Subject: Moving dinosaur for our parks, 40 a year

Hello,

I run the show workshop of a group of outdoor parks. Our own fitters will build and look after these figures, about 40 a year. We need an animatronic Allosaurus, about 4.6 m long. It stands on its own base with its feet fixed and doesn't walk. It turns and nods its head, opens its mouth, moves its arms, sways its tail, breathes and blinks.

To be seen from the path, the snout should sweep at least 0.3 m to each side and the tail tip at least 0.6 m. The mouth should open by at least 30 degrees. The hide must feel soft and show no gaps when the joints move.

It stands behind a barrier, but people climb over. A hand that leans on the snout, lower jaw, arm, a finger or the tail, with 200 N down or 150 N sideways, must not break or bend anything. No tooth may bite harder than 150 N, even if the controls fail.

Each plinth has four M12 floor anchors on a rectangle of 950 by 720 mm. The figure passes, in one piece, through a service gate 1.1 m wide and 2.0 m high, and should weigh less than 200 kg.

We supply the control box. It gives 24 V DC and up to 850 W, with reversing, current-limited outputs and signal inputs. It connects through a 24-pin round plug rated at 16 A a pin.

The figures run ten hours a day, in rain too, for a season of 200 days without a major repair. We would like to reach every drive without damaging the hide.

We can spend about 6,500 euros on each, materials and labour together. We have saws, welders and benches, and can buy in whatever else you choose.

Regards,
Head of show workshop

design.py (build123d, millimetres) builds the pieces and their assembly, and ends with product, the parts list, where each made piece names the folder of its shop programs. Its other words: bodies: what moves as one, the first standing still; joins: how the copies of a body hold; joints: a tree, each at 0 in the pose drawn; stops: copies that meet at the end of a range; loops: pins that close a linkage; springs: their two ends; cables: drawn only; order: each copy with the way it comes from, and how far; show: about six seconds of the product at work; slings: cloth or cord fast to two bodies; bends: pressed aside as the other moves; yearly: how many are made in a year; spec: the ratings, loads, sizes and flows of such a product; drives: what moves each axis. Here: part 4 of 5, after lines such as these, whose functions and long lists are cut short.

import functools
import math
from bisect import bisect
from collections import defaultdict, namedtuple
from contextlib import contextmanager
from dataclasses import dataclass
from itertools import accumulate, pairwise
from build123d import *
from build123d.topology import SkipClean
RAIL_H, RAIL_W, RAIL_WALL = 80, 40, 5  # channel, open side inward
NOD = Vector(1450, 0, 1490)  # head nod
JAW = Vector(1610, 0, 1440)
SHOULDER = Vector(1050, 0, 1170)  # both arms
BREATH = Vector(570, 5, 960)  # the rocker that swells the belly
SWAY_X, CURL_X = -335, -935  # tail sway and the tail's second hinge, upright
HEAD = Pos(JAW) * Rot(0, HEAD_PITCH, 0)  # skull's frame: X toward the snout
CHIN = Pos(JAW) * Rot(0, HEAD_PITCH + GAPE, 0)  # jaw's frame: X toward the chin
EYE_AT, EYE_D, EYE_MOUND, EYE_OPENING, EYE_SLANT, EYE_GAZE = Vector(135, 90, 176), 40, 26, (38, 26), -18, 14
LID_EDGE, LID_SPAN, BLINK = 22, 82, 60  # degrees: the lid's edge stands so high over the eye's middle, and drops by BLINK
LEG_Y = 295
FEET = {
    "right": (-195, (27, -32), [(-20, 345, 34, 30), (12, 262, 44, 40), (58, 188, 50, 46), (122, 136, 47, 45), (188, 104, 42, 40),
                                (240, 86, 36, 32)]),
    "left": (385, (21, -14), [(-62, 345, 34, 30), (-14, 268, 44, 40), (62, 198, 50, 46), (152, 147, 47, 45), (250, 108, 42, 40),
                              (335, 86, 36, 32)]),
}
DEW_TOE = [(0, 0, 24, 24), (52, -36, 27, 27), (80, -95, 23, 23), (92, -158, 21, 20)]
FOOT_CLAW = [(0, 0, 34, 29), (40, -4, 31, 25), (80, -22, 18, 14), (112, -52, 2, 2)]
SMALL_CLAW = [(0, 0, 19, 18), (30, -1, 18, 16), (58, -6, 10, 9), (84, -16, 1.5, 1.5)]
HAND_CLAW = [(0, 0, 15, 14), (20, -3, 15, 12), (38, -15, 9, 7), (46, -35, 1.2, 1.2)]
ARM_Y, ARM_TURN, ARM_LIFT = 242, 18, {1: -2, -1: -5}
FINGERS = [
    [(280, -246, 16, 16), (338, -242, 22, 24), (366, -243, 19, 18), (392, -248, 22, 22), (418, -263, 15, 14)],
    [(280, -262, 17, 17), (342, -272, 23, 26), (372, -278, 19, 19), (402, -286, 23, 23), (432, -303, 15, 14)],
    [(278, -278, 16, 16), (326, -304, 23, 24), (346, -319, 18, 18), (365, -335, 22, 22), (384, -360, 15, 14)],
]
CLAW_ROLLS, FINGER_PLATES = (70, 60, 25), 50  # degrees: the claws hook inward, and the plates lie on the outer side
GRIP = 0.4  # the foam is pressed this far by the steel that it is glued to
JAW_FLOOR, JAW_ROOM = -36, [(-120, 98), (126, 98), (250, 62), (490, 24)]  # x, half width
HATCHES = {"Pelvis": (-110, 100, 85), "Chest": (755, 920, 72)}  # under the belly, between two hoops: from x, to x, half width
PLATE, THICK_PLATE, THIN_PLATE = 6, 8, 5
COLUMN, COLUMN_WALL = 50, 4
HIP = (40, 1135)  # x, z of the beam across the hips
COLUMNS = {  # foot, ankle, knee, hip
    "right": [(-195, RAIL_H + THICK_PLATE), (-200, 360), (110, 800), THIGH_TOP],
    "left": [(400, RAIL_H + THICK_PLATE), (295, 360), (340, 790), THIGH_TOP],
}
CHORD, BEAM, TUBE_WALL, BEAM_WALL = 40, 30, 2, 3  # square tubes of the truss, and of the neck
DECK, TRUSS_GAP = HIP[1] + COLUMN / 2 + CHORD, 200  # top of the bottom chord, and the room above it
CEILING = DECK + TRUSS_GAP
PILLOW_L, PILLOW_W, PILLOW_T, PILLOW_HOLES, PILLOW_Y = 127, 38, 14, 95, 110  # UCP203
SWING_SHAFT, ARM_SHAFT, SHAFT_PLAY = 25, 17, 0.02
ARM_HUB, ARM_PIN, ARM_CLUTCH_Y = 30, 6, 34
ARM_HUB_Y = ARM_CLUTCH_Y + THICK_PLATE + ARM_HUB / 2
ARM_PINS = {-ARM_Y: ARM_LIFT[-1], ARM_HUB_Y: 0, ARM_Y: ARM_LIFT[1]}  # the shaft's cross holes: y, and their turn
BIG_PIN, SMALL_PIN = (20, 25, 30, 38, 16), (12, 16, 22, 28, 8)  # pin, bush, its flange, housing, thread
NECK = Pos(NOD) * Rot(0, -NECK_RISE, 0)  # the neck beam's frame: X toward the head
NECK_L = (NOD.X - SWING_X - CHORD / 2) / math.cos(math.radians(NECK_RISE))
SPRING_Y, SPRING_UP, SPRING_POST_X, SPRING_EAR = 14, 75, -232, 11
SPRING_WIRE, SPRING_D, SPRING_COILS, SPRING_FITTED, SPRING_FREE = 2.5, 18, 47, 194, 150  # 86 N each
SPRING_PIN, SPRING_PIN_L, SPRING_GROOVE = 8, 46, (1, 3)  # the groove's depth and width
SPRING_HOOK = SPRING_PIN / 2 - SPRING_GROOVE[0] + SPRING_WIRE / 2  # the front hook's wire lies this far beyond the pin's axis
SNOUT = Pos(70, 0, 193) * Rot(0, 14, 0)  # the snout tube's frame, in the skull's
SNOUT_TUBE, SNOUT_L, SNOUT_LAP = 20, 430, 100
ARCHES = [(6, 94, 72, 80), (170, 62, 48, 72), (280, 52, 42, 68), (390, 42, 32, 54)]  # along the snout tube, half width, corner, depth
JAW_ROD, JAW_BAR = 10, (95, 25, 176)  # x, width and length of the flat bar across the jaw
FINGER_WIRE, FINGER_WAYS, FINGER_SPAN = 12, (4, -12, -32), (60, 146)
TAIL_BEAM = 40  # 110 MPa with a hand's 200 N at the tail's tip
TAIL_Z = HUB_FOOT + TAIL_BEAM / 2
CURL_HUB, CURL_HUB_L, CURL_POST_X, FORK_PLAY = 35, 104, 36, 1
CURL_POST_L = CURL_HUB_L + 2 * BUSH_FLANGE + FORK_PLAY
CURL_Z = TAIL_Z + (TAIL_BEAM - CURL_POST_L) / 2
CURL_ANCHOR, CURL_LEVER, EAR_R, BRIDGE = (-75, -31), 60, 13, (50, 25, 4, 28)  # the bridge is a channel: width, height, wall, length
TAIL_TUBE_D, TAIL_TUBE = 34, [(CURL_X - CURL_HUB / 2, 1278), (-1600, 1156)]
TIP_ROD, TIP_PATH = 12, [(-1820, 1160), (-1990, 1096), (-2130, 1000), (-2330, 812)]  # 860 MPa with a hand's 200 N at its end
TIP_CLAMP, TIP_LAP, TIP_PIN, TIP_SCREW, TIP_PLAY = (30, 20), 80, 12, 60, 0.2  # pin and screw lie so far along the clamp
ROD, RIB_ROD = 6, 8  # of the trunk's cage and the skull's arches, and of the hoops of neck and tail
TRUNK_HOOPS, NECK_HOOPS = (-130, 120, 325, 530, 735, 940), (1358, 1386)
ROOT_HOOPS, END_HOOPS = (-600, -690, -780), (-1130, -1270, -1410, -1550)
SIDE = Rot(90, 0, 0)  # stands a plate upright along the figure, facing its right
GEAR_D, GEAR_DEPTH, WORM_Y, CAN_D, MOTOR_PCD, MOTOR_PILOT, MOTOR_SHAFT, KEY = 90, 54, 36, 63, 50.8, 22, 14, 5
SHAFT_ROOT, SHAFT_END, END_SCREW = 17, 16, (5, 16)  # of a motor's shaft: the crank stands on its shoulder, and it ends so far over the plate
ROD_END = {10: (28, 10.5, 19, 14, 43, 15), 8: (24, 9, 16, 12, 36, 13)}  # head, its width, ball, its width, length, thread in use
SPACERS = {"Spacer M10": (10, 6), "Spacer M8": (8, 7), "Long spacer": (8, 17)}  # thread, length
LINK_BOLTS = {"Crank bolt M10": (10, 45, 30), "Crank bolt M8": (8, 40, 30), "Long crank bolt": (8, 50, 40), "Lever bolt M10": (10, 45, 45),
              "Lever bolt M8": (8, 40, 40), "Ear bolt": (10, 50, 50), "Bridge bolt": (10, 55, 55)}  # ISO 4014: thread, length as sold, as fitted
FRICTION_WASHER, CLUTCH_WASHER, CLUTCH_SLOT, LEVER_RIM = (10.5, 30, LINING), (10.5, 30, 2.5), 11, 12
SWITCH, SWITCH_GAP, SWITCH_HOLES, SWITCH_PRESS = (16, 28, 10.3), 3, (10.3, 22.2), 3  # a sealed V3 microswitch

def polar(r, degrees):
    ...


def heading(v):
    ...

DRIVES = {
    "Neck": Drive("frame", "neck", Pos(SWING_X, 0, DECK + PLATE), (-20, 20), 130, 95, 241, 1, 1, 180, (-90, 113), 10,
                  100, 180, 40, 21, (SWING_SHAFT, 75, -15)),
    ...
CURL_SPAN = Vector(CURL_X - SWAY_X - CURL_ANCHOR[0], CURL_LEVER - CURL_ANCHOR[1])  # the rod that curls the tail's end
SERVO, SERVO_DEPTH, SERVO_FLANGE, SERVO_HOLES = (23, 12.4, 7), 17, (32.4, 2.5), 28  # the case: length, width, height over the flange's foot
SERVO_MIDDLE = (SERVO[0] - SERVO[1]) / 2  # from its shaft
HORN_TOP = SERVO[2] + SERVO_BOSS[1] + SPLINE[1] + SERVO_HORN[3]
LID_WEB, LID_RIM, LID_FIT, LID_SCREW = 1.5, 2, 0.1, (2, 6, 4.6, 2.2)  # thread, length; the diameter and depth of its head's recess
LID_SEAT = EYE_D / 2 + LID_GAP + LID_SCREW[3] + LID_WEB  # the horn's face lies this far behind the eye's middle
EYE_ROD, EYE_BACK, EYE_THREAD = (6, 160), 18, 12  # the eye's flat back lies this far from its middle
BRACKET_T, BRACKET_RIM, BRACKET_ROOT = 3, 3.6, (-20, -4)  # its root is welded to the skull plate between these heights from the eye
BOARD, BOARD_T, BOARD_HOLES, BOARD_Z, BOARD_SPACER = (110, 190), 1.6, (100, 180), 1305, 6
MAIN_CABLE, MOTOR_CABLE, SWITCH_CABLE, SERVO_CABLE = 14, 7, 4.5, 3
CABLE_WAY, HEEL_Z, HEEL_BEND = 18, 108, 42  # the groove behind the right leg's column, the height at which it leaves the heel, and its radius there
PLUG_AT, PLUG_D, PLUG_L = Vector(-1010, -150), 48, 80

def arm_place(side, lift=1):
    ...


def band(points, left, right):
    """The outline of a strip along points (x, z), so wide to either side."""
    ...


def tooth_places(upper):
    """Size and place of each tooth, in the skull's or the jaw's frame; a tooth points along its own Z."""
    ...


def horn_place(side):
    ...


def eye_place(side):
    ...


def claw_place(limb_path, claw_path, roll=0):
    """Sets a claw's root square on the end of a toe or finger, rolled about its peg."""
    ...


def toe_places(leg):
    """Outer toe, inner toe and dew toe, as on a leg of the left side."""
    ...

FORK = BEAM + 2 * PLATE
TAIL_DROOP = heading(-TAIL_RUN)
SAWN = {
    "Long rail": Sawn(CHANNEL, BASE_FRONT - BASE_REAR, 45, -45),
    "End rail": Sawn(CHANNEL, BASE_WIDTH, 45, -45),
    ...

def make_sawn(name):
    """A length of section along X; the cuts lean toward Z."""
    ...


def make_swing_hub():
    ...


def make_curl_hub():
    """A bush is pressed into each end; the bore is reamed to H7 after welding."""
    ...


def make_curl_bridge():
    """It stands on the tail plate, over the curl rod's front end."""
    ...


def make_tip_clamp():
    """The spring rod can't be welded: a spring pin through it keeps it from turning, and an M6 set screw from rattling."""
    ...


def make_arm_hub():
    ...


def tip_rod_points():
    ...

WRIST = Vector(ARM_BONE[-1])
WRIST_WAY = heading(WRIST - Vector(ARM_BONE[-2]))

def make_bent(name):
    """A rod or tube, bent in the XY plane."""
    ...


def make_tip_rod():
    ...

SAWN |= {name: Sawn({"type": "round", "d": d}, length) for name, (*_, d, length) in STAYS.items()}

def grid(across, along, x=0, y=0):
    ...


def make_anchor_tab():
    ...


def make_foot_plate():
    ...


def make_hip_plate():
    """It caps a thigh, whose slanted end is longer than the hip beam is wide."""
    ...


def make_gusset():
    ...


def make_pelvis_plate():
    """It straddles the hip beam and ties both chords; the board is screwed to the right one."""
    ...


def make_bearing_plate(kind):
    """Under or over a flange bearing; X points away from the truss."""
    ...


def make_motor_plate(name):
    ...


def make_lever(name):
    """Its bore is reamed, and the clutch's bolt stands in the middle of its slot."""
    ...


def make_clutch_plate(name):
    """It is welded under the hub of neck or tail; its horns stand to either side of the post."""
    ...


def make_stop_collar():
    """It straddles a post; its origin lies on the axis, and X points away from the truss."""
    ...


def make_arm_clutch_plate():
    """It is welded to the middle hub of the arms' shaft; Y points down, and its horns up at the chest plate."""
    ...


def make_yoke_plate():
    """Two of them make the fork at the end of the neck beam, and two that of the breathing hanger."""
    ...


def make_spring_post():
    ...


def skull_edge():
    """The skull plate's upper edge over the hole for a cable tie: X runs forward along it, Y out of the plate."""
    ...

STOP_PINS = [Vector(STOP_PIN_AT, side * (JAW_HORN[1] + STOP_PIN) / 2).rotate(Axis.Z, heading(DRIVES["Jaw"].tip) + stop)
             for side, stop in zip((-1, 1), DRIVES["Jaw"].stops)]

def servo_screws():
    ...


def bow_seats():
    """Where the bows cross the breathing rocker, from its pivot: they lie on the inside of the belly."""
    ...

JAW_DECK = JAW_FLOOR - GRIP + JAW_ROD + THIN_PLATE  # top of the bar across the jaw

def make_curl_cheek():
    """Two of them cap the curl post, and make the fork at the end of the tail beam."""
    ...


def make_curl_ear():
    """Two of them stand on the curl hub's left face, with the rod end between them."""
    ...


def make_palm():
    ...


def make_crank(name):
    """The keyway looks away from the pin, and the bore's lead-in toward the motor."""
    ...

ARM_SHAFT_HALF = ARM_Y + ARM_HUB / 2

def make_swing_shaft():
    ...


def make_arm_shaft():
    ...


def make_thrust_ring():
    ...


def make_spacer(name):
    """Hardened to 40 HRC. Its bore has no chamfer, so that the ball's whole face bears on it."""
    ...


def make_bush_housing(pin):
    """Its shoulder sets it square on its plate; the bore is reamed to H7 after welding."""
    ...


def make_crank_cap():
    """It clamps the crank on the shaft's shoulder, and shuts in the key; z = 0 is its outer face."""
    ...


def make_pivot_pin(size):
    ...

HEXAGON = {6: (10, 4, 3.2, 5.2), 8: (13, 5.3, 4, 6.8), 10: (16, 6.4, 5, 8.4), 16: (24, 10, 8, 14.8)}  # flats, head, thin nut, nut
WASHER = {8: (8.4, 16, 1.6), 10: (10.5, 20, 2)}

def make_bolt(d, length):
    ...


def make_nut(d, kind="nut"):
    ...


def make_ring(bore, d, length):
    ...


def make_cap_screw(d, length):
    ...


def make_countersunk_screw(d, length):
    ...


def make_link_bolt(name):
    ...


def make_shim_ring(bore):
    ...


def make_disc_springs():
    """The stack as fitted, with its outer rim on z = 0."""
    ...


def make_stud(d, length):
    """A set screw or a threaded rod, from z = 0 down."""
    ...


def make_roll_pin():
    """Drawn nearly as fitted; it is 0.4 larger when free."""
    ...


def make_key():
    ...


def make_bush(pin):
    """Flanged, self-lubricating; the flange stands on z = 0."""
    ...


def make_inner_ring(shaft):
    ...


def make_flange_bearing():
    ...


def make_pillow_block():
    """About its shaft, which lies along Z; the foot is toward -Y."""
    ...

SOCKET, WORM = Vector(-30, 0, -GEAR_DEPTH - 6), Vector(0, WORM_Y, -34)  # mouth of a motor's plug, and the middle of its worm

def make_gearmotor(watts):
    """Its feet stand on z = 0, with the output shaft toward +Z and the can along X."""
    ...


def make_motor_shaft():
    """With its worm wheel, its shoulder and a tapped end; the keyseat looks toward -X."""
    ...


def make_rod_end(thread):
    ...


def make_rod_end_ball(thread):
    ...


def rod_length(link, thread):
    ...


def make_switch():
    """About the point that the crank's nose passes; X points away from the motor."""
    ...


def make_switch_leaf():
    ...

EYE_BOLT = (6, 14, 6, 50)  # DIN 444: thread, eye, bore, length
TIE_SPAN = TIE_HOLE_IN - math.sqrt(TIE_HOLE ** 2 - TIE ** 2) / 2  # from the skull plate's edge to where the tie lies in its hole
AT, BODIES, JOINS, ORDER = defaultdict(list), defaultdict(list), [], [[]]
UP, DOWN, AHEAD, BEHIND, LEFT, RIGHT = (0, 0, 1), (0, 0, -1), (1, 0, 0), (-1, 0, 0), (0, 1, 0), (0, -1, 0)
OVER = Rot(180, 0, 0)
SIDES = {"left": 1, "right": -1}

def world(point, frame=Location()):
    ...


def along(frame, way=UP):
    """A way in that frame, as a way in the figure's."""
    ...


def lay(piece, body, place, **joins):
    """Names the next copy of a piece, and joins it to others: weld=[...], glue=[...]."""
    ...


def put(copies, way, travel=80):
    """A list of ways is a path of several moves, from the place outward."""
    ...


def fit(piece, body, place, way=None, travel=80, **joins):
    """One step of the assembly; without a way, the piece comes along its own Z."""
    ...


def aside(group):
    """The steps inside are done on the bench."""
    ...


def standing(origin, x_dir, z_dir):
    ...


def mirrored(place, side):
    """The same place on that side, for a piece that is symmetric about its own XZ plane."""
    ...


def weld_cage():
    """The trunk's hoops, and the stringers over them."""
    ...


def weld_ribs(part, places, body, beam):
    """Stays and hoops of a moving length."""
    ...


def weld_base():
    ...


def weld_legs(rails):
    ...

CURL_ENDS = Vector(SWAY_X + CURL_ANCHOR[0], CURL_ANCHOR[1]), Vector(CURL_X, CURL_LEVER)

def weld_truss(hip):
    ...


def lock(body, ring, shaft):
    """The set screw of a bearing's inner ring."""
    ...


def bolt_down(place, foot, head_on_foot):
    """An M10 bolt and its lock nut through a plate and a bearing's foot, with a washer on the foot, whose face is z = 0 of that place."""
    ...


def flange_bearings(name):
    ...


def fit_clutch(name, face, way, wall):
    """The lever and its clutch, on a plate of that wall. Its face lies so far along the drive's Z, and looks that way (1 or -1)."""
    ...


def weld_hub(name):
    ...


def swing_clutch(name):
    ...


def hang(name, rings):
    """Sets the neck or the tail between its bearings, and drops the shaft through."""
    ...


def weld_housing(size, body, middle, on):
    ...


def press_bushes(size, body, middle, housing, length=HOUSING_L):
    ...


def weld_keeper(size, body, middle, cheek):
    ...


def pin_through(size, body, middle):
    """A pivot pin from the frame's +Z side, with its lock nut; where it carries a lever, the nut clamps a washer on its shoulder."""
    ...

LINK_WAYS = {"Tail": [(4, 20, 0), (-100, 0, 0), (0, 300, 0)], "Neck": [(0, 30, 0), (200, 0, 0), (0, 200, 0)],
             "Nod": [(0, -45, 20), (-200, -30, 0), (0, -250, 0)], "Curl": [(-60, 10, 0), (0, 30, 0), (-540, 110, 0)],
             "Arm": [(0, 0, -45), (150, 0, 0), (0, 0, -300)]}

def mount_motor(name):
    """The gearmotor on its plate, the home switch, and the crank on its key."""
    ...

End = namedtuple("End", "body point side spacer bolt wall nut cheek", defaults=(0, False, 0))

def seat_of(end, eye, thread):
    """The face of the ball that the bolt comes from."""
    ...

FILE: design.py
def lay_link(name, frame, thread, ends, way=None):
    """A threaded rod between two rod ends, laid on its spacers; the frame lies in the link's middle plane. Gives the seats of its bolts."""
    body, (*_, width, length, used) = f"{name.lower()} link", ROD_END[thread]
    a, b = (end.point for end in ends)
    eyes = [frame * Pos(p) * Rot(0, 0, heading(q - p)) for p, q in ((a, b), (b, a))]
    with aside(body):
        fit(f"{name} link rod", body, eyes[0] * standing((((b - a).length - rod_length((b - a).length, thread)) / 2, 0, 0), LEFT, BEHIND))
        if name == "Curl":
            fit("Curl sleeve", body, eyes[0] * Pos(((b - a).length - SAWN["Curl sleeve"].length) / 2, 0), along(eyes[0], AHEAD), 500)
        for eye, end in zip(eyes, ends):
            fit(f"Thin nut M{thread}", body, eye * standing((length, 0, 0), UP, AHEAD), along(eye, BEHIND), 25)
            put([lay(f"Rod end M{thread}", body, eye), lay(f"Rod end ball M{thread}", end.body, eye)], along(eye, BEHIND), 20)
    seats = [seat_of(end, eye, thread) for eye, end in zip(eyes, ends)]
    for seat, end in zip(seats, ends):
        if end.spacer:
            fit(end.spacer, end.body, seat * Pos(0, 0, -width - SPACERS[end.spacer][1]), *((along(seat, AHEAD), 30) if end.cheek else (None, 10)))
    put([f"@{body}"], LINK_WAYS.get(name, way), 40)
    return seats


def bolt_link(end, seat):
    thread, _, length = LINK_BOLTS[end.bolt]
    under = ROD_END[thread][3] + (SPACERS[end.spacer][1] if end.spacer else 0) + end.wall
    fit(end.bolt, end.body, seat * Pos(0, 0, end.cheek), travel=round(length * 1.1))
    if end.nut:
        fit(f"Lock nut M{thread}", end.body, seat * Pos(0, 0, -under) * OVER, travel=length - end.cheek - under + 1)


def drive_link(name, lever_side):
    drive = DRIVES[name]
    spacer, crank_bolt = f"Spacer M{drive.thread}", f"Crank bolt M{drive.thread}"
    if name == "Jaw":  # there is no room for a nut behind its lever
        bolts, wall = ("Long crank bolt", crank_bolt), ()
    else:
        bolts, wall = (crank_bolt, f"Lever bolt M{drive.thread}"), (THICK_PLATE if drive.clutch else PLATE, True)
    ends = [End(f"{name.lower()} crank", drive.pin, -1, drive.spacer, bolts[0]), End(drive.moves, drive.tip, lever_side, spacer, bolts[1], *wall)]
    way = along(drive.plane) if lever_side < 0 else along(drive.plane, polar(1, drive.lever_way))
    for end, seat in zip(ends, lay_link(name, drive.plane, drive.thread, ends, way)):
        bolt_link(end, seat)


CURL = Pos(CURL_X, 0, CURL_Z)
NOD_PIVOT, JAW_PIVOT, BREATH_PIVOT = Pos(NOD) * SIDE, Pos(JAW) * SIDE, Pos(BREATH) * SIDE
CURL_PLANE = Pos(0, 0, DECK + THICK_PLATE + SPACERS["Spacer M10"][1] + ROD_END[10][3] / 2)


def weld_yoke(body, frame, beam):
    """The fork at a beam's end; the frame lies on its pivot, with X along the beam."""
    cheeks = [fit("Yoke plate", body, frame * Pos(0, y, 0) * SIDE, way, weld=[beam]) for y, way in ((BEAM / 2 + PLATE, LEFT), (-BEAM / 2, RIGHT))]
    weld_keeper("Large", body, Pos(frame.position) * SIDE, cheeks[1])


def hang_rocker(chord):
    """The breathing rocker goes in before the cage is closed round it."""
    hanging = Pos(BREATH) * Rot(0, 90, 0)
    weld_yoke("frame", hanging, fit("Breathing hanger", "frame", hanging * Pos(BREATH.Z + CHORD - DECK, 0), DOWN, weld=[chord]))
    with aside("rocker"):
        rocker = fit("Breathing rocker", "belly", BREATH_PIVOT * Pos(0, 0, -PLATE / 2))
        for seat in bow_seats():
            fit("Breathing bow", "belly", standing((BREATH.X + seat.X, 0, BREATH.Z + seat.Y), LEFT, AHEAD), DOWN, 40, weld=[rocker])
        press_bushes("Large", "belly", BREATH_PIVOT, weld_housing("Large", "belly", BREATH_PIVOT, rocker))
    put(["@rocker"], DOWN)
    pin_through("Large", "frame", BREATH_PIVOT)


def clamp_tip_rod(tube):
    start, onward = tip_rod_points()[:2]
    clamp = Pos(start.X, 0, start.Y) * Rot(0, -heading(onward - start), 0)
    block_name = fit("Tip clamp", "tail end", clamp, UP, 30, weld=[tube])
    tip = fit("Tip rod", "tail end", SIDE, along(clamp, AHEAD), TIP_LAP + 10)
    fit("Roll pin", "tail end", clamp * standing((TIP_PIN, -TIP_CLAMP[0] / 2, 0), AHEAD, LEFT), travel=35, press=[block_name])
    fit("Set screw M6", "tail end", clamp * standing((TIP_SCREW, TIP_ROD / 2 + 6, 0), AHEAD, LEFT), travel=12)
    return tip


def build_tail():
    rings = flange_bearings("Tail")
    with aside("tail"):
        hub = weld_hub("Tail")
        beam = fit("Tail beam", "tail", Pos(SWAY_X - CHORD / 2, 0, TAIL_Z) * Rot(0, 0, 180), BEHIND, weld=[hub])
        post = fit("Curl post", "tail", CURL * standing((CURL_POST_X + TAIL_BEAM / 2, 0, -CURL_POST_L / 2), UP, AHEAD), BEHIND, weld=[beam])
        cheeks = [fit("Curl cheek", "tail", CURL * turn * Pos(0, 0, CURL_POST_L / 2), travel=20, weld=[post]) for turn in (Location(), OVER)]
        weld_keeper("Curl", "tail", CURL, cheeks[0])
        root_hoops = weld_ribs("Tail", ROOT_HOOPS, "tail", beam)
        swing_clutch("Tail")
    hang("Tail", rings)
    ends = [End("frame", CURL_ENDS[0], -1, "Spacer M10", "Bridge bolt", THICK_PLATE, True, FORK_PLAY + BRIDGE[2]),
            End("tail end", CURL_ENDS[1], 1, None, "Ear bolt", FORK_PLAY + PLATE, True, PLATE)]
    seats = lay_link("Curl", CURL_PLANE, 10, ends)
    bolt_link(ends[0], seats[0])
    with aside("tail end"):
        hub = fit("Curl hub", "tail end", CURL * standing((0, 0, -CURL_HUB_L / 2), UP, AHEAD), UP)
        for z in (ROD_END[10][3] / 2 + FORK_PLAY, -ROD_END[10][3] / 2 - PLATE):
            fit("Curl ear", "tail end", CURL_PLANE * Pos(CURL_X, 0, z), LEFT, 20, weld=[hub])
        tube = fit("Tail tube", "tail end", Pos(TAIL_TUBE[0][0], 0, TAIL_TUBE[0][1]) * Rot(0, 0, 180) * Rot(0, TAIL_DROOP, 0), BEHIND, weld=[hub])
        tip = clamp_tip_rod(tube)
        end_hoops = weld_ribs("Tail", END_HOOPS, "tail end", tube)
        press_bushes("Large", "tail end", CURL, hub, CURL_HUB_L)
    put(["@tail end"], BEHIND)
    pin_through("Curl", "tail", CURL)
    bolt_link(ends[1], seats[1])
    mount_motor("Tail")
    drive_link("Tail", 1)
    return root_hoops, [*end_hoops, tip]


def build_neck():
    rings = flange_bearings("Neck")
    with aside("neck"):
        hub = weld_hub("Neck")
        beam = fit("Neck beam", "neck", NECK * Pos(-NECK_L, 0, 0), AHEAD, weld=[hub])
        fit("Nod motor plate", "neck", DRIVES["Nod"].frame * Pos(DRIVES["Nod"].motor) * Pos(0, 0, -PLATE), LEFT, weld=[beam])
        post = NECK * standing((SPRING_POST_X, 0, BEAM / 2), LEFT, AHEAD)
        fit("Spring post", "neck", post, along(NECK), weld=[beam])
        weld_yoke("neck", NECK, beam)
        hoops = weld_ribs("Neck", NECK_HOOPS, "neck", beam)
        swing_clutch("Neck")
        mount_motor("Nod")
    hang("Neck", rings)
    mount_motor("Neck")
    drive_link("Neck", 1)
    return beam, hoops


SPRING_REAR = SPRING_HOOK - SPRING_FITTED
SPRING_EYE = SPRING_REAR - (EYE_BOLT[2] - SPRING_WIRE) / 2


def servo_place(side):
    """Z runs forward along the eyelid's axis, and X inward."""
    return HEAD * eye_place(side) * standing((-LID_SEAT - HORN_TOP, 0, 0), (0, -side, 0), AHEAD)


def fit_eyes():
    """The eyes are screwed on their rod and locked; then each servo comes down into its bracket, with the lid on it."""
    d, length = EYE_ROD
    middle = HEAD * standing((EYE_AT.X, 0, EYE_AT.Z), AHEAD, LEFT)
    fit("Eye rod", "head", middle * Pos(0, 0, length / 2), travel=length)
    for (name, s), turn in zip(SIDES.items(), (Location(), OVER)):
        for y in (SNOUT_TUBE / 2, EYE_AT.Y - EYE_BACK - HEXAGON[d][3]):
            fit(f"Nut M{d}", "head", middle * turn * Pos(0, 0, y), travel=round(length / 2 - y) + 2)
        fit("Eye", "head", middle * turn * Pos(0, 0, EYE_AT.Y), travel=15)
        servo, body = servo_place(s), f"{name} eyelid"
        horn = servo * Rot(0, 0, 180 + s * (LID_EDGE + LID_SPAN / 2))
        with aside(body):
            put([lay("Eyelid servo", "head", servo), lay("Eyelid servo output", body, horn)], along(servo))
            fit("Eyelid", body, horn * Pos(0, 0, HORN_TOP + LID_SEAT), travel=10)
            fit("Screw M2x6", body, horn * Pos(0, 0, HORN_TOP + LID_WEB), travel=12)
        put([f"@{body}"], along(HEAD), 50)
        for at in servo_screws():
            fit("Screw M2x6", "head", servo * Pos(*at) * OVER, travel=8)


def build_head():
    with aside("head"):
        spine = fit("Skull plate", "head", HEAD * Pos(0, PLATE / 2, 0) * SIDE)
        housings = [weld_housing(size, "head", pivot, spine) for size, pivot in (("Large", NOD_PIVOT), ("Small", JAW_PIVOT))]
        fit("Skull doubler", "head", HEAD * Pos(0, PLATE / 2 + THICK_PLATE, 0) * SIDE, LEFT, 20, weld=[spine, housings[0]])
        for at in STOP_PINS:
            fit("Stop pin", "head", HEAD * standing((at.X, -FORK / 2, at.Y), LEFT, UP), LEFT, 40, weld=[spine])
        fit("Spring pin", "head", NECK * standing((0, -SPRING_PIN_L / 2, SPRING_UP), AHEAD, LEFT), LEFT, 40, weld=[spine])
        tube = fit("Snout tube", "head", HEAD * SNOUT, weld=[spine])
        arches = [fit(f"Skull arch {k}", "head", HEAD * SNOUT * standing((x, 0, (SNOUT_TUBE + ROD) / 2), LEFT, AHEAD), along(HEAD * SNOUT),
                      weld=[tube])
                  for k, (x, *_) in enumerate(ARCHES, 1)]
        for s in (1, -1):
            upright_plate = Pos(0, 0, SERVO_FLANGE[1]) if s < 0 else Pos(0, 0, SERVO_FLANGE[1] + BRACKET_T) * OVER
            fit("Eye bracket", "head", servo_place(s) * upright_plate, along(HEAD, (0, s, 0)), 30, weld=[spine])
        for size, pivot, housing in zip(("Large", "Small"), (NOD_PIVOT, JAW_PIVOT), housings):
            press_bushes(size, "head", pivot, housing)
        with aside("jaw"):
            fork = fit("Jaw fork", "jaw", CHIN * Pos(0, 0, JAW_FLOOR - GRIP + JAW_ROD / 2))
            bar = fit("Jaw bar", "jaw", CHIN * standing((JAW_BAR[0], -JAW_BAR[2] / 2, JAW_DECK - THIN_PLATE / 2), LEFT, UP), weld=[fork])
            cheeks = [fit("Jaw plate", "jaw", CHIN * Pos(0, y, 0) * SIDE, along(CHIN), weld=[bar, fork])
                      for y in (BEAM / 2 + PLATE, -BEAM / 2)]
            from_left = CHIN * SIDE * OVER
            weld_keeper("Small", "jaw", from_left, cheeks[0])
            fit_clutch("Jaw", (FORK - PLATE) / 2, 1, PLATE)
        put(["@jaw"], along(DRIVES["Jaw"].frame, -DRIVES["Jaw"].tip.normalized()), 130)
        pin_through("Small", "jaw", from_left)
        mount_motor("Jaw")
        drive_link("Jaw", -1)
        fit_eyes()
    put(["@head"], along(NECK, AHEAD), 120)
    pin_through("Large", "neck", NOD_PIVOT)
    drive_link("Nod", -1)
    for y in (SPRING_Y, -SPRING_Y):
        line = NECK * standing((0, y, SPRING_UP), UP, AHEAD)
        front = lay("Nut M6", "neck", line * Pos(0, 0, SPRING_POST_X + PLATE))
        put([front], along(NECK), 20)
        fit("Eye bolt", "neck", line * Pos(0, 0, SPRING_EYE) * Rot(0, 0, 90), travel=55)
        fit("Nut M6", "neck", line * Pos(0, 0, SPRING_POST_X) * OVER, travel=20)
        fit("Balance spring", "neck", line * Pos(0, 0, SPRING_REAR), (0, y / SPRING_Y, 0), 25)
    return arches, fork, spine


def build_arms():
    rings, tubes = [], {}
    for s in (1, -1):
        place = Pos(SHOULDER.X, s * PILLOW_Y, SHOULDER.Z) * Rot(-90, 0, 0)
        pair = [lay("Pillow block", "frame", place), lay("Pillow block ring", "arms", place * Rot(0, 0, 90))]
        put(pair, DOWN)
        rings.append(place * Rot(0, 0, 90))
        for x in (PILLOW_HOLES / 2, -PILLOW_HOLES / 2):
            bolt_down(Pos(SHOULDER.X + x, s * PILLOW_Y, DECK - PILLOW_T) * OVER, PILLOW_T, True)

    def on_shaft(y):
        return Pos(SHOULDER.X, y, SHOULDER.Z) * Rot(0, -ARM_PINS[y], 0)

    def hub(y):
        return fit("Arm hub", "arms", on_shaft(y) * standing((0, -ARM_HUB / 2, 0), LEFT, UP))

    def pin(y, into):
        fit("Roll pin", "arms", on_shaft(y) * standing((-ARM_HUB / 2, 0, 0), LEFT, AHEAD), travel=35, press=[into])

    with aside("arm lever"):
        middle, face = hub(ARM_HUB_Y), ARM_CLUTCH_Y - DRIVES["Arm"].frame.position.Y
        fit("Arm clutch plate", "arms", DRIVES["Arm"].frame * Pos(0, 0, face), RIGHT, 20, weld=[middle])
        fit_clutch("Arm", face, -1, THICK_PLATE)
    put(["@arm lever"], DOWN)
    fit("Arm shaft", "arms", standing((SHOULDER.X, -ARM_SHAFT_HALF, SHOULDER.Z), AHEAD, LEFT), travel=400)
    pin(ARM_HUB_Y, middle)
    for ring in rings:
        lock("arms", ring, ARM_SHAFT)
    for leg, s in SIDES.items():
        plane = arm_place(s) * SIDE
        with aside(f"{leg} arm"):
            end = hub(s * ARM_Y)
            tubes[leg] = fit("Arm tube", "arms", plane, along(arm_place(s), DOWN), weld=[end])
            palm = fit("Palm", "arms", plane * Pos(WRIST.X, WRIST.Y, -THICK_PLATE / 2), along(plane, polar(1, WRIST_WAY)),
                       weld=[tubes[leg]])
            for way in FINGER_WAYS:
                finger = plane * Pos(WRIST) * Rot(0, 0, way) * Pos(FINGER_SPAN[0], 0)
                fit("Finger wire", "arms", finger, along(finger, AHEAD), weld=[palm])
        put([f"@{leg} arm"], (0, s, 0), 40)
        pin(s * ARM_Y, end)
    mount_motor("Arm")
    drive_link("Arm", 1)
    return tubes


BOARD_PLACE = Pos(HIP[0], -CHORD / 2 - THIN_PLATE - BOARD_SPACER, BOARD_Z) * SIDE


def fit_board():
    for at in grid(*BOARD_HOLES):
        fit("Board spacer", "frame", BOARD_PLACE * Pos(*at, -BOARD_SPACER), travel=20)
    fit("Junction board", "frame", BOARD_PLACE, travel=30)
    for at in grid(*BOARD_HOLES):
        fit("Screw M3x12", "frame", BOARD_PLACE * Pos(*at, BOARD_T), travel=20)
    fit("Plug", "frame", Pos(PLUG_AT.X, PLUG_AT.Y, PLUG_D / 2) * Rot(0, 0, 180), UP)


TIES = {"bottom": (370, 475, 695), "top": (270, 575, 895), "heel": (190, 260), "hip": -190, "under hip": (-60, 60), "neck": (-358, -200),
        "can": 70, "jaw can": 105}
SKULL_TIE = HEAD * SIDE * skull_edge() * Pos(0, -TIE_SPAN / 2)
CAN_TIE = DRIVES["Nod"].frame * DRIVES["Nod"].case * standing(WORM + Vector(TIES["can"], 0), (0, 1, -2), AHEAD)  # X points to the cables
JAW_CAN_TIE = DRIVES["Jaw"].frame * DRIVES["Jaw"].case * standing(WORM + Vector(TIES["jaw can"], 0), LEFT, AHEAD)


def tie_cables(bottom, top, metatarsus, hip, neck_beam, spine):
    """The two ties behind the right heel take the pull of the main cable. A cable that crosses a joint is tied on both sides of it."""
    foot, ankle = (Vector(x, -LEG_Y, z) for x, z in COLUMNS["right"][:2])
    up = (ankle - foot).normalized()
    ties = [*(("Cable tie", "frame", standing((x, 0, DECK - CHORD / 2), RIGHT, AHEAD), bottom) for x in TIES["bottom"]),
            *(("Wide cable tie", "frame", standing((x, -(MOTOR_CABLE + 0.5) / 2, CEILING + CHORD / 2), LEFT, AHEAD), top) for x in TIES["top"]),
            *(("Long cable tie", "frame", standing(foot + up * (z - foot.Z), up.cross(Vector(LEFT)), up), metatarsus)
              for z in TIES["heel"]),
            ("Long cable tie", "frame", standing((HIP[0], TIES["hip"], HIP[1]), BEHIND, LEFT), hip),
            *(("Long cable tie", "frame", standing((HIP[0], y, HIP[1]), DOWN, LEFT), hip) for y in TIES["under hip"]),
            *(("Beam cable tie", "neck", NECK * standing((x, 0, 0), RIGHT, AHEAD), neck_beam) for x in TIES["neck"]),
            ("Motor cable tie", "neck", CAN_TIE, "Nod motor-1"), ("Motor cable tie", "head", JAW_CAN_TIE, "Jaw motor-1"),
            ("Short cable tie", "head", SKULL_TIE * Rot(0, 90, 0), spine)]
    for piece, body, place, holder in ties:
        ORDER[-1].append({"put": [lay(piece, body, place, tie=[holder])], "in_place": "tied"})


def pair_of(name, body, upper_on, lower_on):
    """The two halves of a length of flesh or skin, glued to what is under them and to each other."""
    upper = fit(f"{name} upper", body, Location(), UP, 300, glue=upper_on)
    return upper, fit(f"{name} lower", body, Location(), DOWN, 300, glue=[upper, *lower_on])


def claw(piece, body, place, way, on):
    fit(piece, body, place, along(place, way), 30, glue=[on])


def dress(stringers, root, end, collar_hoops, columns, arches, fork, tubes):
    """The foam first, then the skin over each joint. To reach a drive in the head or neck, the skin is slit, and sewn and sealed again."""
    back = fit("Back", "frame", Location(), UP, 500, glue=stringers[:4])
    belly = fit("Belly", "frame", Location(), DOWN, 400, glue=[back, *stringers[4:6]])  # it lies loose on the lowest two, to breathe
    for name in HATCHES:
        fit(f"{name} hatch", "frame", Location(), DOWN, 150, press=[belly])
    tail_root, tail_end = pair_of("Tail root", "tail", root, root), pair_of("Tail end", "tail end", end, end)
    collar = pair_of("Collar", "neck", collar_hoops, collar_hoops)
    pair_of("Sway skin", "frame", *zip((back, belly), tail_root))
    pair_of("Curl skin", "tail", *zip(tail_root, tail_end))
    pair_of("Neck skin", "frame", *zip((back, belly), collar))
    nod_skin = pair_of("Nod skin", "neck", collar[:1], collar[1:])
    skull = fit("Skull", "head", HEAD, travel=250, glue=[*arches, nod_skin[0]])
    jaw = fit("Jaw", "jaw", CHIN, along(CHIN, DOWN), 150, glue=[fork, nod_skin[1]])
    palate = fit("Palate", "head", HEAD, along(HEAD, DOWN), 60, glue=[skull])
    gums = fit("Gums", "jaw", CHIN, travel=40, glue=[jaw])
    fit("Cheek webs", "jaw", CHIN, along(CHIN, AHEAD), glue=[gums, palate])
    fit("Tongue", "jaw", CHIN, travel=40, glue=[gums])
    for body, frame, bed in (("head", HEAD, skull), ("jaw", CHIN, gums)):
        for size, place in tooth_places(body == "head"):
            fit(f"{size.title()} tooth", body, frame * place, travel=12, glue=[bed])
    for leg, s in SIDES.items():
        claw("Horn", "head", HEAD * horn_place(s), UP, skull)
        inner = fit(f"{leg.title()} leg inner", "frame", Location(), (0, -s, 0), 100, glue=columns[leg][:2] + ["Cross rail-1"] * (leg == "left"))
        outer = fit(f"{leg.title()} leg outer", "frame", Location(), (0, s, 0), 200, glue=[inner, back, *columns[leg]])
        toes = [t * claw_place(*paths) for t, paths in zip(toe_places(leg), [(FEET[leg][2], FOOT_CLAW)] * 2 + [(DEW_TOE, SMALL_CLAW)])]
        for piece, place, on in zip(("Foot claw", "Foot claw", "Dew claw"), toes, (outer, inner, inner)):
            claw(piece, "frame", mirrored(place, s), AHEAD, on)
        inner = fit(f"{leg.title()} arm inner", "arms", arm_place(s), along(arm_place(s), (0, -s, 0)), 30, glue=[tubes[leg]])
        outer = fit(f"{leg.title()} arm outer", "arms", arm_place(s), along(arm_place(s), (0, s, 0)), 100, glue=[inner, tubes[leg]])
        gusset = fit(f"{leg.title()} armpit skin", "frame", Location(), along(arm_place(s), DOWN), 40, glue=[belly, inner])
        fit(f"{leg.title()} shoulder skin", "frame", Location(), along(arm_place(s), (0, s, 0)), 130, glue=[back, outer, gusset])
        for finger, roll in zip(FINGERS, CLAW_ROLLS):
            claw("Hand claw", "arms", arm_place(s) * mirrored(claw_place(finger, HAND_CLAW, roll), s), AHEAD, outer)


def build():
    """The MIG-welded frame first, then the moving frames, each welded on the bench, their drives and the wiring, and last the flesh."""
    hip, columns = weld_legs(weld_base())
    chords = weld_truss(hip)
    hang_rocker(chords[0])
    stringers = weld_cage()
    tail_hoops = build_tail()
    neck_beam, neck_hoops = build_neck()
    arches, fork, spine = build_head()
    tubes = build_arms()
    mount_motor("Breath")
    drive_link("Breath", -1)
    fit_board()
    tie_cables(*chords, columns["right"][0], hip, neck_beam, spine)
    dress(stringers, *tail_hoops, neck_hoops, columns, arches, fork, tubes)


build()

# ---------------------------------------------------------------- wiring

TERMINAL_PITCH, OUTLET_PITCH, TERMINAL_HIGH = 5.08, 24, 6
INLET_X, OUTLET_X = -45, 45  # the rows of terminals on the board; their mouths look outward
CHANNELS = ("Tail", "Breath", "Arm", "Neck", "Nod", "Jaw", "Blink")  # from the bottom of the board up


def outlet_y(name):
    return (CHANNELS.index(name) - len(CHANNELS) // 2) * OUTLET_PITCH


def cable(d, points, finish="black rubber"):
    """A cable through points (body, place), running at each along the arc through it and its two neighbours."""
    spots = [Vector(p) for _, p in points]
    legs = [Vector(), *((b - a) / (b - a).length ** 2 for a, b in zip(spots, spots[1:])), Vector()]
    ways = [a + b for a, b in zip(legs, legs[1:])]
    return {"d": d, "finish": finish, "through": [[body, world(p), world(way.normalized())]
                                                  for (body, _), p, way in zip(points, spots, ways)]}


def on(body, *points, frame=Location()):
    return [(body, (frame * Pos(*p)).position) for p in points]


def main_cable():
    """From the plug on the floor to the right heel, up behind the column, along the hip beam and to the board."""
    behind = band([(COLUMNS["right"][0][0], RAIL_H), *COLUMNS["right"][1:]], COLUMN / 2 + CABLE_WAY / 2, 0)[:4]
    leg = [behind[0] + Vector(-HEEL_BEND - 1, HEEL_Z + HEEL_BEND - RAIL_H) + polar(HEEL_BEND, a) for a in (-90, -60, -30, 0)]
    leg.append(leg[-1] + (behind[1] - leg[-1]).normalized() * 6)
    for a, b, c in zip(behind, behind[1:], behind[2:]):  # round the ankle and the knee
        leg += [b + (a - b).normalized() * k for k in (28, 18)] + [b + (c - b).normalized() * k for k in (18, 28)]
    leg.append(behind[2] + (behind[3] - behind[2]) * 0.8)
    x, r = HIP[0] - COLUMN / 2 - CABLE_WAY / 2, MAIN_CABLE / 2
    floor = [(PLUG_AT.X, PLUG_AT.Y, PLUG_D / 2), (-900, -190, r + 1), (-760, -300, r), (-640, -300, 50), (-610, -290, 140),
             (-680, -300, 195), (-745, -320, 130),
             (-690, -330, 35), (-540, -315, r + 2), (-400, -298, 60), (-335, -LEG_Y, HEEL_Z - 6), (-305, -LEG_Y, HEEL_Z)]
    return cable(MAIN_CABLE, [*on("frame", *floor, *((p.X, -LEG_Y, p.Y) for p in leg), (x + 3, -265, HIP[1] - 45), (x, -250, HIP[1] - 18),
                                  (x, -228, HIP[1] - 4), (x, -205, HIP[1]), (x, -175, HIP[1]), (-45, -110, 1180), (-100, -55, 1250)),
                              *on("frame", (INLET_X - 45, 0, TERMINAL_HIGH), (INLET_X - 10, 0, TERMINAL_HIGH), frame=BOARD_PLACE)])


ON_CHORD = (CHORD + MOTOR_CABLE) / 2 + 0.2


def along_bottom_chord(z):
    """Tied to its right face, and over the stays."""
    lifts = ((240, 7), (319, 8), (362, 0), (378, 0), (467, 0), (483, 0), (524, 8), (670, 0), (698, 0), (729, 10))
    return on("frame", *((x, -ON_CHORD - lift, z) for x, lift in lifts))

def along_top_chord(side):
    """Tied to its left face (side 1), or to its right face and over the stays."""
    over = ((319, 8), (400, 0), (430, 0), (524, 8), (560, 0), (590, 0), (729, 8)) if side < 0 else ()
    lifts = ((240, 5), (262, 0), (276, 0), *over, (870, 0), (892, 0), (902, 0.5))
    return on("frame", *((x, side * (ON_CHORD + lift), CEILING + CHORD / 2) for x, lift in lifts))


def under_can_tie(turn):
    """Down through the tie on the nod motor's can."""
    return on("neck", *(polar((CAN_D + MOTOR_CABLE) / 2 + 0.2, turn) + Vector(0, 0, k) for k in (10, -10)), frame=CAN_TIE)


def along_neck_beam():
    """Tied to its right face."""
    return on("neck", *((x + k, -(BEAM + MOTOR_CABLE) / 2 - 0.2, 0) for x in TIES["neck"] for k in (-4, 10)), frame=NECK)


def under_skull_tie(side, d, off=0):
    """Along the skull plate's left (side 1) or right face."""
    return on("head", *((k, off, -side * ((PLATE + d) / 2 + 0.2)) for k in (-9, 9)), frame=SKULL_TIE)


UNDER_HIP = HIP[1] - COLUMN / 2 - MOTOR_CABLE - 1
ROUTES = {  # the way that a drive's two cables share, then that of the motor's and of the switch's own
    "Tail": (on("frame", (156, -64, 1204), (130, -120, 1140), (75, -125, UNDER_HIP - 6), *((HIP[0], y, UNDER_HIP) for y in (-75, -45, 45, 75))),
             on("frame", (15, 108, 1100), (-25, 111, 1128)), on("frame", (8, 108, 1102), (-18, 104, 1160), (-38, 72, 1205))),
    "Breath": (on("frame", (165, -66, 1240), (192, -84, 1190), (194, -62, 1140), (192, -22, 1124)),
               on("frame", (188, 25, 1110), (196, 68, 1098)), on("frame", (208, 4, 1136))),
    "Arm": (on("frame", (180, -46, 1238)) + along_bottom_chord(1172),
            on("frame", (800, -66, 1164), (900, -86, 1140), (936, -86, 1100)), on("frame", (762, -28, 1154), (790, -15, 1130))),
    "Neck": (on("frame", (180, -54, 1275)) + along_bottom_chord(1188),
             on("frame", (790, -44, 1212), (890, -22, 1228), (935, 50, 1218), (945, 99, 1175)), on("frame", (765, -34, 1214), (780, 4, 1218))),
    # The nod's cables pass the swing in a slack loop on the left, and the jaw's on the right; both stay near the axis, clear of the foam
    "Nod": (on("frame", (175, 0, 1330), (205, 36, 1385)) + along_top_chord(1) + on("frame", (945, 50, 1404), (1000, 92, 1362))
            + on("neck", (1075, 116, 1352), (1135, 108, 1366)),
            under_can_tie(-6) + on("neck", (1196, 92, 1262), (1197, 90, 1204), (1206, 87, 1184), (1225, 84, 1177), (1241, 82, 1187)),
            under_can_tie(6) + on("neck", (1169, 78, 1285), (1156, 52, 1280), (1156, 20, 1283))),
    "Jaw": (on("frame", (175, -48, 1384)) + along_top_chord(-1) + on("frame", (936, -43, 1412), (1000, -84, 1362))
            + on("neck", (1055, -76, 1322), (1092, -44, 1307)) + along_neck_beam(),
            on("neck", (1305, -20, 1436), (1318, 12, 1456), (1342, 46, 1476), (1380, 52, 1512)) + on("head", (-226, 40, 52), frame=HEAD)
            + under_skull_tie(1, MOTOR_CABLE) + on("head", (-172, 30, 114), frame=HEAD),
            on("neck", (1322, -42, 1440), (1378, -58, 1506)) + on("head", (-226, -40, 52), frame=HEAD)
            + under_skull_tie(-1, SWITCH_CABLE) + on("head", (-158, -12, 98), frame=HEAD)),
}


def drive_cables(name):
    drive, (shared, to_motor, to_switch) = DRIVES[name], ROUTES[name]
    place = drive.frame * drive.switch
    side = 1 if along(place, LEFT).dot(to_switch[-1][1] - place.position) > 0 else -1
    motor = on(drive.on, SOCKET - Vector(24, 0), SOCKET, frame=drive.frame * drive.case)
    switch = on(drive.on, *((SWITCH_GAP + SWITCH[0] / 2, side * (SWITCH[1] / 2 + k), SWITCH[2] / 2) for k in (18, 0)), frame=place)
    cables = []
    for d, s, own in ((MOTOR_CABLE, -1, to_motor + motor), (SWITCH_CABLE, 1, to_switch + switch)):
        start = on("frame", *((OUTLET_X + k, outlet_y(name) + s * TERMINAL_PITCH, TERMINAL_HIGH) for k in (10, 40)), frame=BOARD_PLACE)
        cables.append(cable(d, start + [(body, p + Vector(0, 0, 3.5 * s)) for body, p in shared] + own))
    return cables


def servo_lead(side):
    """Beside the jaw's cables into the head, over the jaw's motor, and down behind the first arch."""
    shared, _, own = ROUTES["Jaw"]
    start = on("frame", *((OUTLET_X + k, outlet_y("Blink") + side * TERMINAL_PITCH, TERMINAL_HIGH) for k in (10, 40)), frame=BOARD_PLACE)
    beside = [(body, p + Vector(0, 0, 10 + 1.7 * side)) for body, p in shared + own[:2]]
    over = on("head", (-226, -38, 52 + 5 * side), frame=HEAD) + under_skull_tie(-1, SERVO_CABLE, 4.2 * side)
    over += on("head", *((x, y + 1.7 * side, z) for x, y, z in ((-168, -9, 122), (-156, -2, 164), (-128, 12, 195), (-70, 30, 207))), frame=HEAD)
    over += on("head", *(polar((CAN_D + MOTOR_CABLE) / 2, -3 * side) + Vector(0, 0, k) for k in (-10, 10)), frame=JAW_CAN_TIE)
    down = [(56, 42, 204), (68, 48, 188)] if side > 0 else [(46, 26, 208), (58, -4, 207), (64, -32, 194)]
    end = on("head", *((SERVO_MIDDLE + SERVO[0] / 2 + k, 0, 4 - SERVO_DEPTH) for k in (10, 0)), frame=servo_place(side))
    return cable(SERVO_CABLE, start + beside + over + on("head", *down, frame=HEAD) + end)


if __name__ == "__main__":
    assembly = Compound(children=[
        *[place * piece for piece in [make_sawn("Long rail")] for place in AT["Long rail"]],  # Long rail
        *[place * piece for piece in [make_sawn("End rail")] for place in AT["End rail"]],  # End rail
        AT["Cross rail"][0] * make_sawn("Cross rail"),  # Cross rail-1
        *[place * piece for piece in [make_anchor_tab()] for place in AT["Anchor tab"]],  # Anchor tab
        *[place * piece for piece in [make_foot_plate()] for place in AT["Foot plate"]],  # Foot plate
        AT["Left metatarsus"][0] * make_sawn("Left metatarsus"),  # Left metatarsus-1
        AT["Left shin"][0] * make_sawn("Left shin"),  # Left shin-1
        AT["Left thigh"][0] * make_sawn("Left thigh"),  # Left thigh-1
        *[place * piece for piece in [make_hip_plate()] for place in AT["Hip plate"]],  # Hip plate
        AT["Right metatarsus"][0] * make_sawn("Right metatarsus"),  # Right metatarsus-1
        AT["Right shin"][0] * make_sawn("Right shin"),  # Right shin-1
        AT["Right thigh"][0] * make_sawn("Right thigh"),  # Right thigh-1
        AT["Hip beam"][0] * make_sawn("Hip beam"),  # Hip beam-1
        *[place * piece for piece in [make_gusset()] for place in AT["Gusset"]],  # Gusset
        *[place * piece for piece in [make_sawn("Chord")] for place in AT["Chord"]],  # Chord
        AT["Neck motor plate"][0] * make_motor_plate("Neck"),  # Neck motor plate-1
        AT["Tail motor plate"][0] * make_motor_plate("Tail"),  # Tail motor plate-1
        AT["Arm motor plate"][0] * make_motor_plate("Arm"),  # Arm motor plate-1
        AT["Chest plate"][0] * make_bearing_plate("chest"),  # Chest plate-1
        *[place * piece for piece in [make_sawn("Post")] for place in AT["Post"]],  # Post
        *[place * piece for piece in [make_stop_collar()] for place in AT["Stop collar"]],  # Stop collar
        *[place * piece for piece in [make_bearing_plate("top")] for place in AT["Top bearing plate"]],  # Top bearing plate
        AT["Tail plate"][0] * make_bearing_plate("tail"),  # Tail plate-1
        AT["Curl bridge"][0] * make_curl_bridge(),  # Curl bridge-1
        *[place * piece for piece in [make_sawn("Diagonal")] for place in AT["Diagonal"]],  # Diagonal
        *[place * piece for piece in [make_pelvis_plate()] for place in AT["Pelvis plate"]],  # Pelvis plate
        AT["Trunk stay 1"][0] * make_sawn("Trunk stay 1"),  # Trunk stay 1-1
        AT["Trunk stay 2"][0] * make_sawn("Trunk stay 2"),  # Trunk stay 2-1
        AT["Trunk stay 3"][0] * make_sawn("Trunk stay 3"),  # Trunk stay 3-1
        AT["Trunk stay 4"][0] * make_sawn("Trunk stay 4"),  # Trunk stay 4-1
        AT["Trunk stay 5"][0] * make_sawn("Trunk stay 5"),  # Trunk stay 5-1
        AT["Trunk stay 6"][0] * make_sawn("Trunk stay 6"),  # Trunk stay 6-1
        *[place * piece for piece in [make_bent("Trunk hoop 1")] for place in AT["Trunk hoop 1"]],  # Trunk hoop 1
        *[place * piece for piece in [make_bent("Trunk hoop 2")] for place in AT["Trunk hoop 2"]],  # Trunk hoop 2
        *[place * piece for piece in [make_bent("Trunk hoop 3")] for place in AT["Trunk hoop 3"]],  # Trunk hoop 3
        *[place * piece for piece in [make_bent("Trunk hoop 4")] for place in AT["Trunk hoop 4"]],  # Trunk hoop 4
        *[place * piece for piece in [make_bent("Trunk hoop 5")] for place in AT["Trunk hoop 5"]],  # Trunk hoop 5
        *[place * piece for piece in [make_bent("Trunk hoop 6")] for place in AT["Trunk hoop 6"]],  # Trunk hoop 6
        *[place * piece for piece in [make_bent("Stringer 1")] for place in AT["Stringer 1"]],  # Stringer 1
        *[place * piece for piece in [make_bent("Stringer 2")] for place in AT["Stringer 2"]],  # Stringer 2
        *[place * piece for piece in [make_bent("Stringer 3")] for place in AT["Stringer 3"]],  # Stringer 3
        *[place * piece for piece in [make_bent("Stringer 4")] for place in AT["Stringer 4"]],  # Stringer 4
        *[place * piece for piece in [make_flange_bearing()] for place in AT["Flange bearing"]],  # Flange bearing
        *[place * piece for piece in [make_inner_ring(SWING_SHAFT)] for place in AT["Flange bearing ring"]],  # Flange bearing ring
        *[place * piece for piece in [make_ring(*WASHER[10])] for place in AT["Washer M10"]],  # Washer M10
        *[place * piece for piece in [make_bolt(10, 40)] for place in AT["Bolt M10x40"]],  # Bolt M10x40
        *[place * piece for piece in [make_nut(10, "lock")] for place in AT["Lock nut M10"]],  # Lock nut M10
        AT["Tail clutch plate"][0] * make_clutch_plate("Tail"),  # Tail clutch plate-1
        AT["Tail lever"][0] * make_lever("Tail"),  # Tail lever-1
        AT["Neck clutch plate"][0] * make_clutch_plate("Neck"),  # Neck clutch plate-1
        AT["Swing lever"][0] * make_lever("Neck"),  # Swing lever-1
        *[place * piece for piece in [make_shim_ring(SWING_SHAFT)] for place in AT["Shim ring 25"]],  # Shim ring 25
        *[place * piece for piece in [make_ring(*FRICTION_WASHER)] for place in AT["Friction washer"]],  # Friction washer
        *[place * piece for piece in [make_ring(*CLUTCH_WASHER)] for place in AT["Clutch washer"]],  # Clutch washer
        *[place * piece for piece in [make_disc_springs()] for place in AT["Disc springs"]],  # Disc springs
        *[place * piece for piece in [make_bolt(10, 35)] for place in AT["Bolt M10x35"]],  # Bolt M10x35
        *[place * piece for piece in [make_swing_hub()] for place in AT["Swing hub"]],  # Swing hub
        AT["Tail beam"][0] * make_sawn("Tail beam"),  # Tail beam-1
        AT["Curl post"][0] * make_sawn("Curl post"),  # Curl post-1
        *[place * piece for piece in [make_curl_cheek()] for place in AT["Curl cheek"]],  # Curl cheek
        *[place * piece for piece in [make_yoke_plate()] for place in AT["Yoke plate"]],  # Yoke plate
        *[place * piece for piece in [make_sawn("Pin keeper")] for place in AT["Pin keeper"]],  # Pin keeper
        AT["Tail stay 1"][0] * make_sawn("Tail stay 1"),  # Tail stay 1-1
        AT["Tail stay 2"][0] * make_sawn("Tail stay 2"),  # Tail stay 2-1
        AT["Tail stay 3"][0] * make_sawn("Tail stay 3"),  # Tail stay 3-1
        *[place * piece for piece in [make_bent("Tail hoop 1")] for place in AT["Tail hoop 1"]],  # Tail hoop 1
        *[place * piece for piece in [make_bent("Tail hoop 2")] for place in AT["Tail hoop 2"]],  # Tail hoop 2
        *[place * piece for piece in [make_bent("Tail hoop 3")] for place in AT["Tail hoop 3"]],  # Tail hoop 3
        *[place * piece for piece in [make_thrust_ring()] for place in AT["Thrust ring"]],  # Thrust ring
        *[place * piece for piece in [make_swing_shaft()] for place in AT["Swing shaft"]],  # Swing shaft
        *[place * piece for piece in [make_bolt(8, 55)] for place in AT["Bolt M8x55"]],  # Bolt M8x55
        *[place * piece for piece in [make_nut(8, "lock")] for place in AT["Lock nut M8"]],  # Lock nut M8
        *[place * piece for piece in [make_stud(6, 6)] for place in AT["Set screw M6"]],  # Set screw M6
        AT["Curl hub"][0] * make_curl_hub(),  # Curl hub-1
        *[place * piece for piece in [make_curl_ear()] for place in AT["Curl ear"]],  # Curl ear
        *[place * piece for piece in [make_bush_housing(BIG_PIN)] for place in AT["Large bush housing"]],  # Large bush housing
        AT["Tail tube"][0] * make_sawn("Tail tube"),  # Tail tube-1
        AT["Tail stay 4"][0] * make_sawn("Tail stay 4"),  # Tail stay 4-1
        AT["Tail stay 5"][0] * make_sawn("Tail stay 5"),  # Tail stay 5-1
        AT["Tail stay 6"][0] * make_sawn("Tail stay 6"),  # Tail stay 6-1
        AT["Tail stay 7"][0] * make_sawn("Tail stay 7"),  # Tail stay 7-1
        *[place * piece for piece in [make_bent("Tail hoop 4")] for place in AT["Tail hoop 4"]],  # Tail hoop 4
        *[place * piece for piece in [make_bent("Tail hoop 5")] for place in AT["Tail hoop 5"]],  # Tail hoop 5
        *[place * piece for piece in [make_bent("Tail hoop 6")] for place in AT["Tail hoop 6"]],  # Tail hoop 6
        *[place * piece for piece in [make_bent("Tail hoop 7")] for place in AT["Tail hoop 7"]],  # Tail hoop 7
        AT["Tip clamp"][0] * make_tip_clamp(),  # Tip clamp-1
        AT["Tip rod"][0] * make_tip_rod(),  # Tip rod-1
        *[place * piece for piece in [make_bush(BIG_PIN)] for place in AT["Large bush"]],  # Large bush
        AT["Curl pivot pin"][0] * make_pivot_pin("Curl"),  # Curl pivot pin-1
        *[place * piece for piece in [make_pivot_pin("Large")] for place in AT["Large pivot pin"]],  # Large pivot pin
        *[place * piece for piece in [make_nut(16, "lock")] for place in AT["Lock nut M16"]],  # Lock nut M16
        AT["Curl link rod"][0] * make_stud(10, rod_length(CURL_SPAN.length, 10)),  # Curl link rod-1
        AT["Curl sleeve"][0] * make_sawn("Curl sleeve"),  # Curl sleeve-1
        *[place * piece for piece in [make_nut(10, "thin")] for place in AT["Thin nut M10"]],  # Thin nut M10
        *[place * piece for piece in [make_rod_end(10)] for place in AT["Rod end M10"]],  # Rod end M10
        *[place * piece for piece in [make_rod_end_ball(10)] for place in AT["Rod end ball M10"]],  # Rod end ball M10
        *[place * piece for piece in [make_spacer("Spacer M10")] for place in AT["Spacer M10"]],  # Spacer M10
        AT["Bridge bolt"][0] * make_link_bolt("Bridge bolt"),  # Bridge bolt-1
        AT["Ear bolt"][0] * make_link_bolt("Ear bolt"),  # Ear bolt-1
        AT["Tail motor"][0] * make_gearmotor(DRIVES["Tail"].watts),  # Tail motor-1
        AT["Tail motor shaft"][0] * make_motor_shaft(),  # Tail motor shaft-1
        *[place * piece for piece in [make_bolt(6, 16)] for place in AT["Bolt M6x16"]],  # Bolt M6x16
        *[place * piece for piece in [make_switch()] for place in AT["Home switch"]],  # Home switch
        *[place * piece for piece in [make_switch_leaf()] for place in AT["Home switch leaf"]],  # Home switch leaf
        *[place * piece for piece in [make_cap_screw(3, 16)] for place in AT["Screw M3x16"]],  # Screw M3x16
        *[place * piece for piece in [make_key()] for place in AT["Key"]],  # Key
        AT["Tail crank"][0] * make_crank("Tail"),  # Tail crank-1
        *[place * piece for piece in [make_crank_cap()] for place in AT["Crank cap"]],  # Crank cap
        *[place * piece for piece in [make_countersunk_screw(*END_SCREW)] for place in AT["Countersunk screw M5x16"]],  # Countersunk screw M5x16
        AT["Tail link rod"][0] * make_stud(DRIVES["Tail"].thread, rod_length(DRIVES["Tail"].link, DRIVES["Tail"].thread)),  # Tail link rod-1
        *[place * piece for piece in [make_link_bolt("Crank bolt M10")] for place in AT["Crank bolt M10"]],  # Crank bolt M10
        *[place * piece for piece in [make_link_bolt("Lever bolt M10")] for place in AT["Lever bolt M10"]],  # Lever bolt M10
        AT["Neck beam"][0] * make_sawn("Neck beam"),  # Neck beam-1
        AT["Nod motor plate"][0] * make_motor_plate("Nod"),  # Nod motor plate-1
        AT["Spring post"][0] * make_spring_post(),  # Spring post-1
        AT["Neck stay 1"][0] * make_sawn("Neck stay 1"),  # Neck stay 1-1
        AT["Neck stay 2"][0] * make_sawn("Neck stay 2"),  # Neck stay 2-1
        *[place * piece for piece in [make_bent("Neck hoop 1")] for place in AT["Neck hoop 1"]],  # Neck hoop 1
        *[place * piece for piece in [make_bent("Neck hoop 2")] for place in AT["Neck hoop 2"]],  # Neck hoop 2
        AT["Nod motor"][0] * make_gearmotor(DRIVES["Nod"].watts),  # Nod motor-1
        AT["Nod motor shaft"][0] * make_motor_shaft(),  # Nod motor shaft-1
        AT["Nod crank"][0] * make_crank("Nod"),  # Nod crank-1
        AT["Neck motor"][0] * make_gearmotor(DRIVES["Neck"].watts),  # Neck motor-1
        AT["Neck motor shaft"][0] * make_motor_shaft(),  # Neck motor shaft-1
        AT["Neck crank"][0] * make_crank("Neck"),  # Neck crank-1
        AT["Neck link rod"][0] * make_stud(DRIVES["Neck"].thread, rod_length(DRIVES["Neck"].link, DRIVES["Neck"].thread)),  # Neck link rod-1
        *[place * piece for piece in [make_pillow_block()] for place in AT["Pillow block"]],  # Pillow block
        *[place * piece for piece in [make_inner_ring(ARM_SHAFT)] for place in AT["Pillow block ring"]],  # Pillow block ring
        *[place * piece for piece in [make_arm_hub()] for place in AT["Arm hub"]],  # Arm hub
        AT["Arm clutch plate"][0] * make_arm_clutch_plate(),  # Arm clutch plate-1
        AT["Shim ring 17"][0] * make_shim_ring(ARM_SHAFT),  # Shim ring 17-1
        AT["Arm lever"][0] * make_lever("Arm"),  # Arm lever-1
        AT["Arm shaft"][0] * make_arm_shaft(),  # Arm shaft-1
        *[place * piece for piece in [make_roll_pin()] for place in AT["Roll pin"]],  # Roll pin
        *[place * piece for piece in [make_bent("Arm tube")] for place in AT["Arm tube"]],  # Arm tube
        *[place * piece for piece in [make_palm()] for place in AT["Palm"]],  # Palm
        *[place * piece for piece in [make_sawn("Finger wire")] for place in AT["Finger wire"]],  # Finger wire
        AT["Arm motor"][0] * make_gearmotor(DRIVES["Arm"].watts),  # Arm motor-1
        AT["Arm motor shaft"][0] * make_motor_shaft(),  # Arm motor shaft-1
        AT["Arm crank"][0] * make_crank("Arm"),  # Arm crank-1
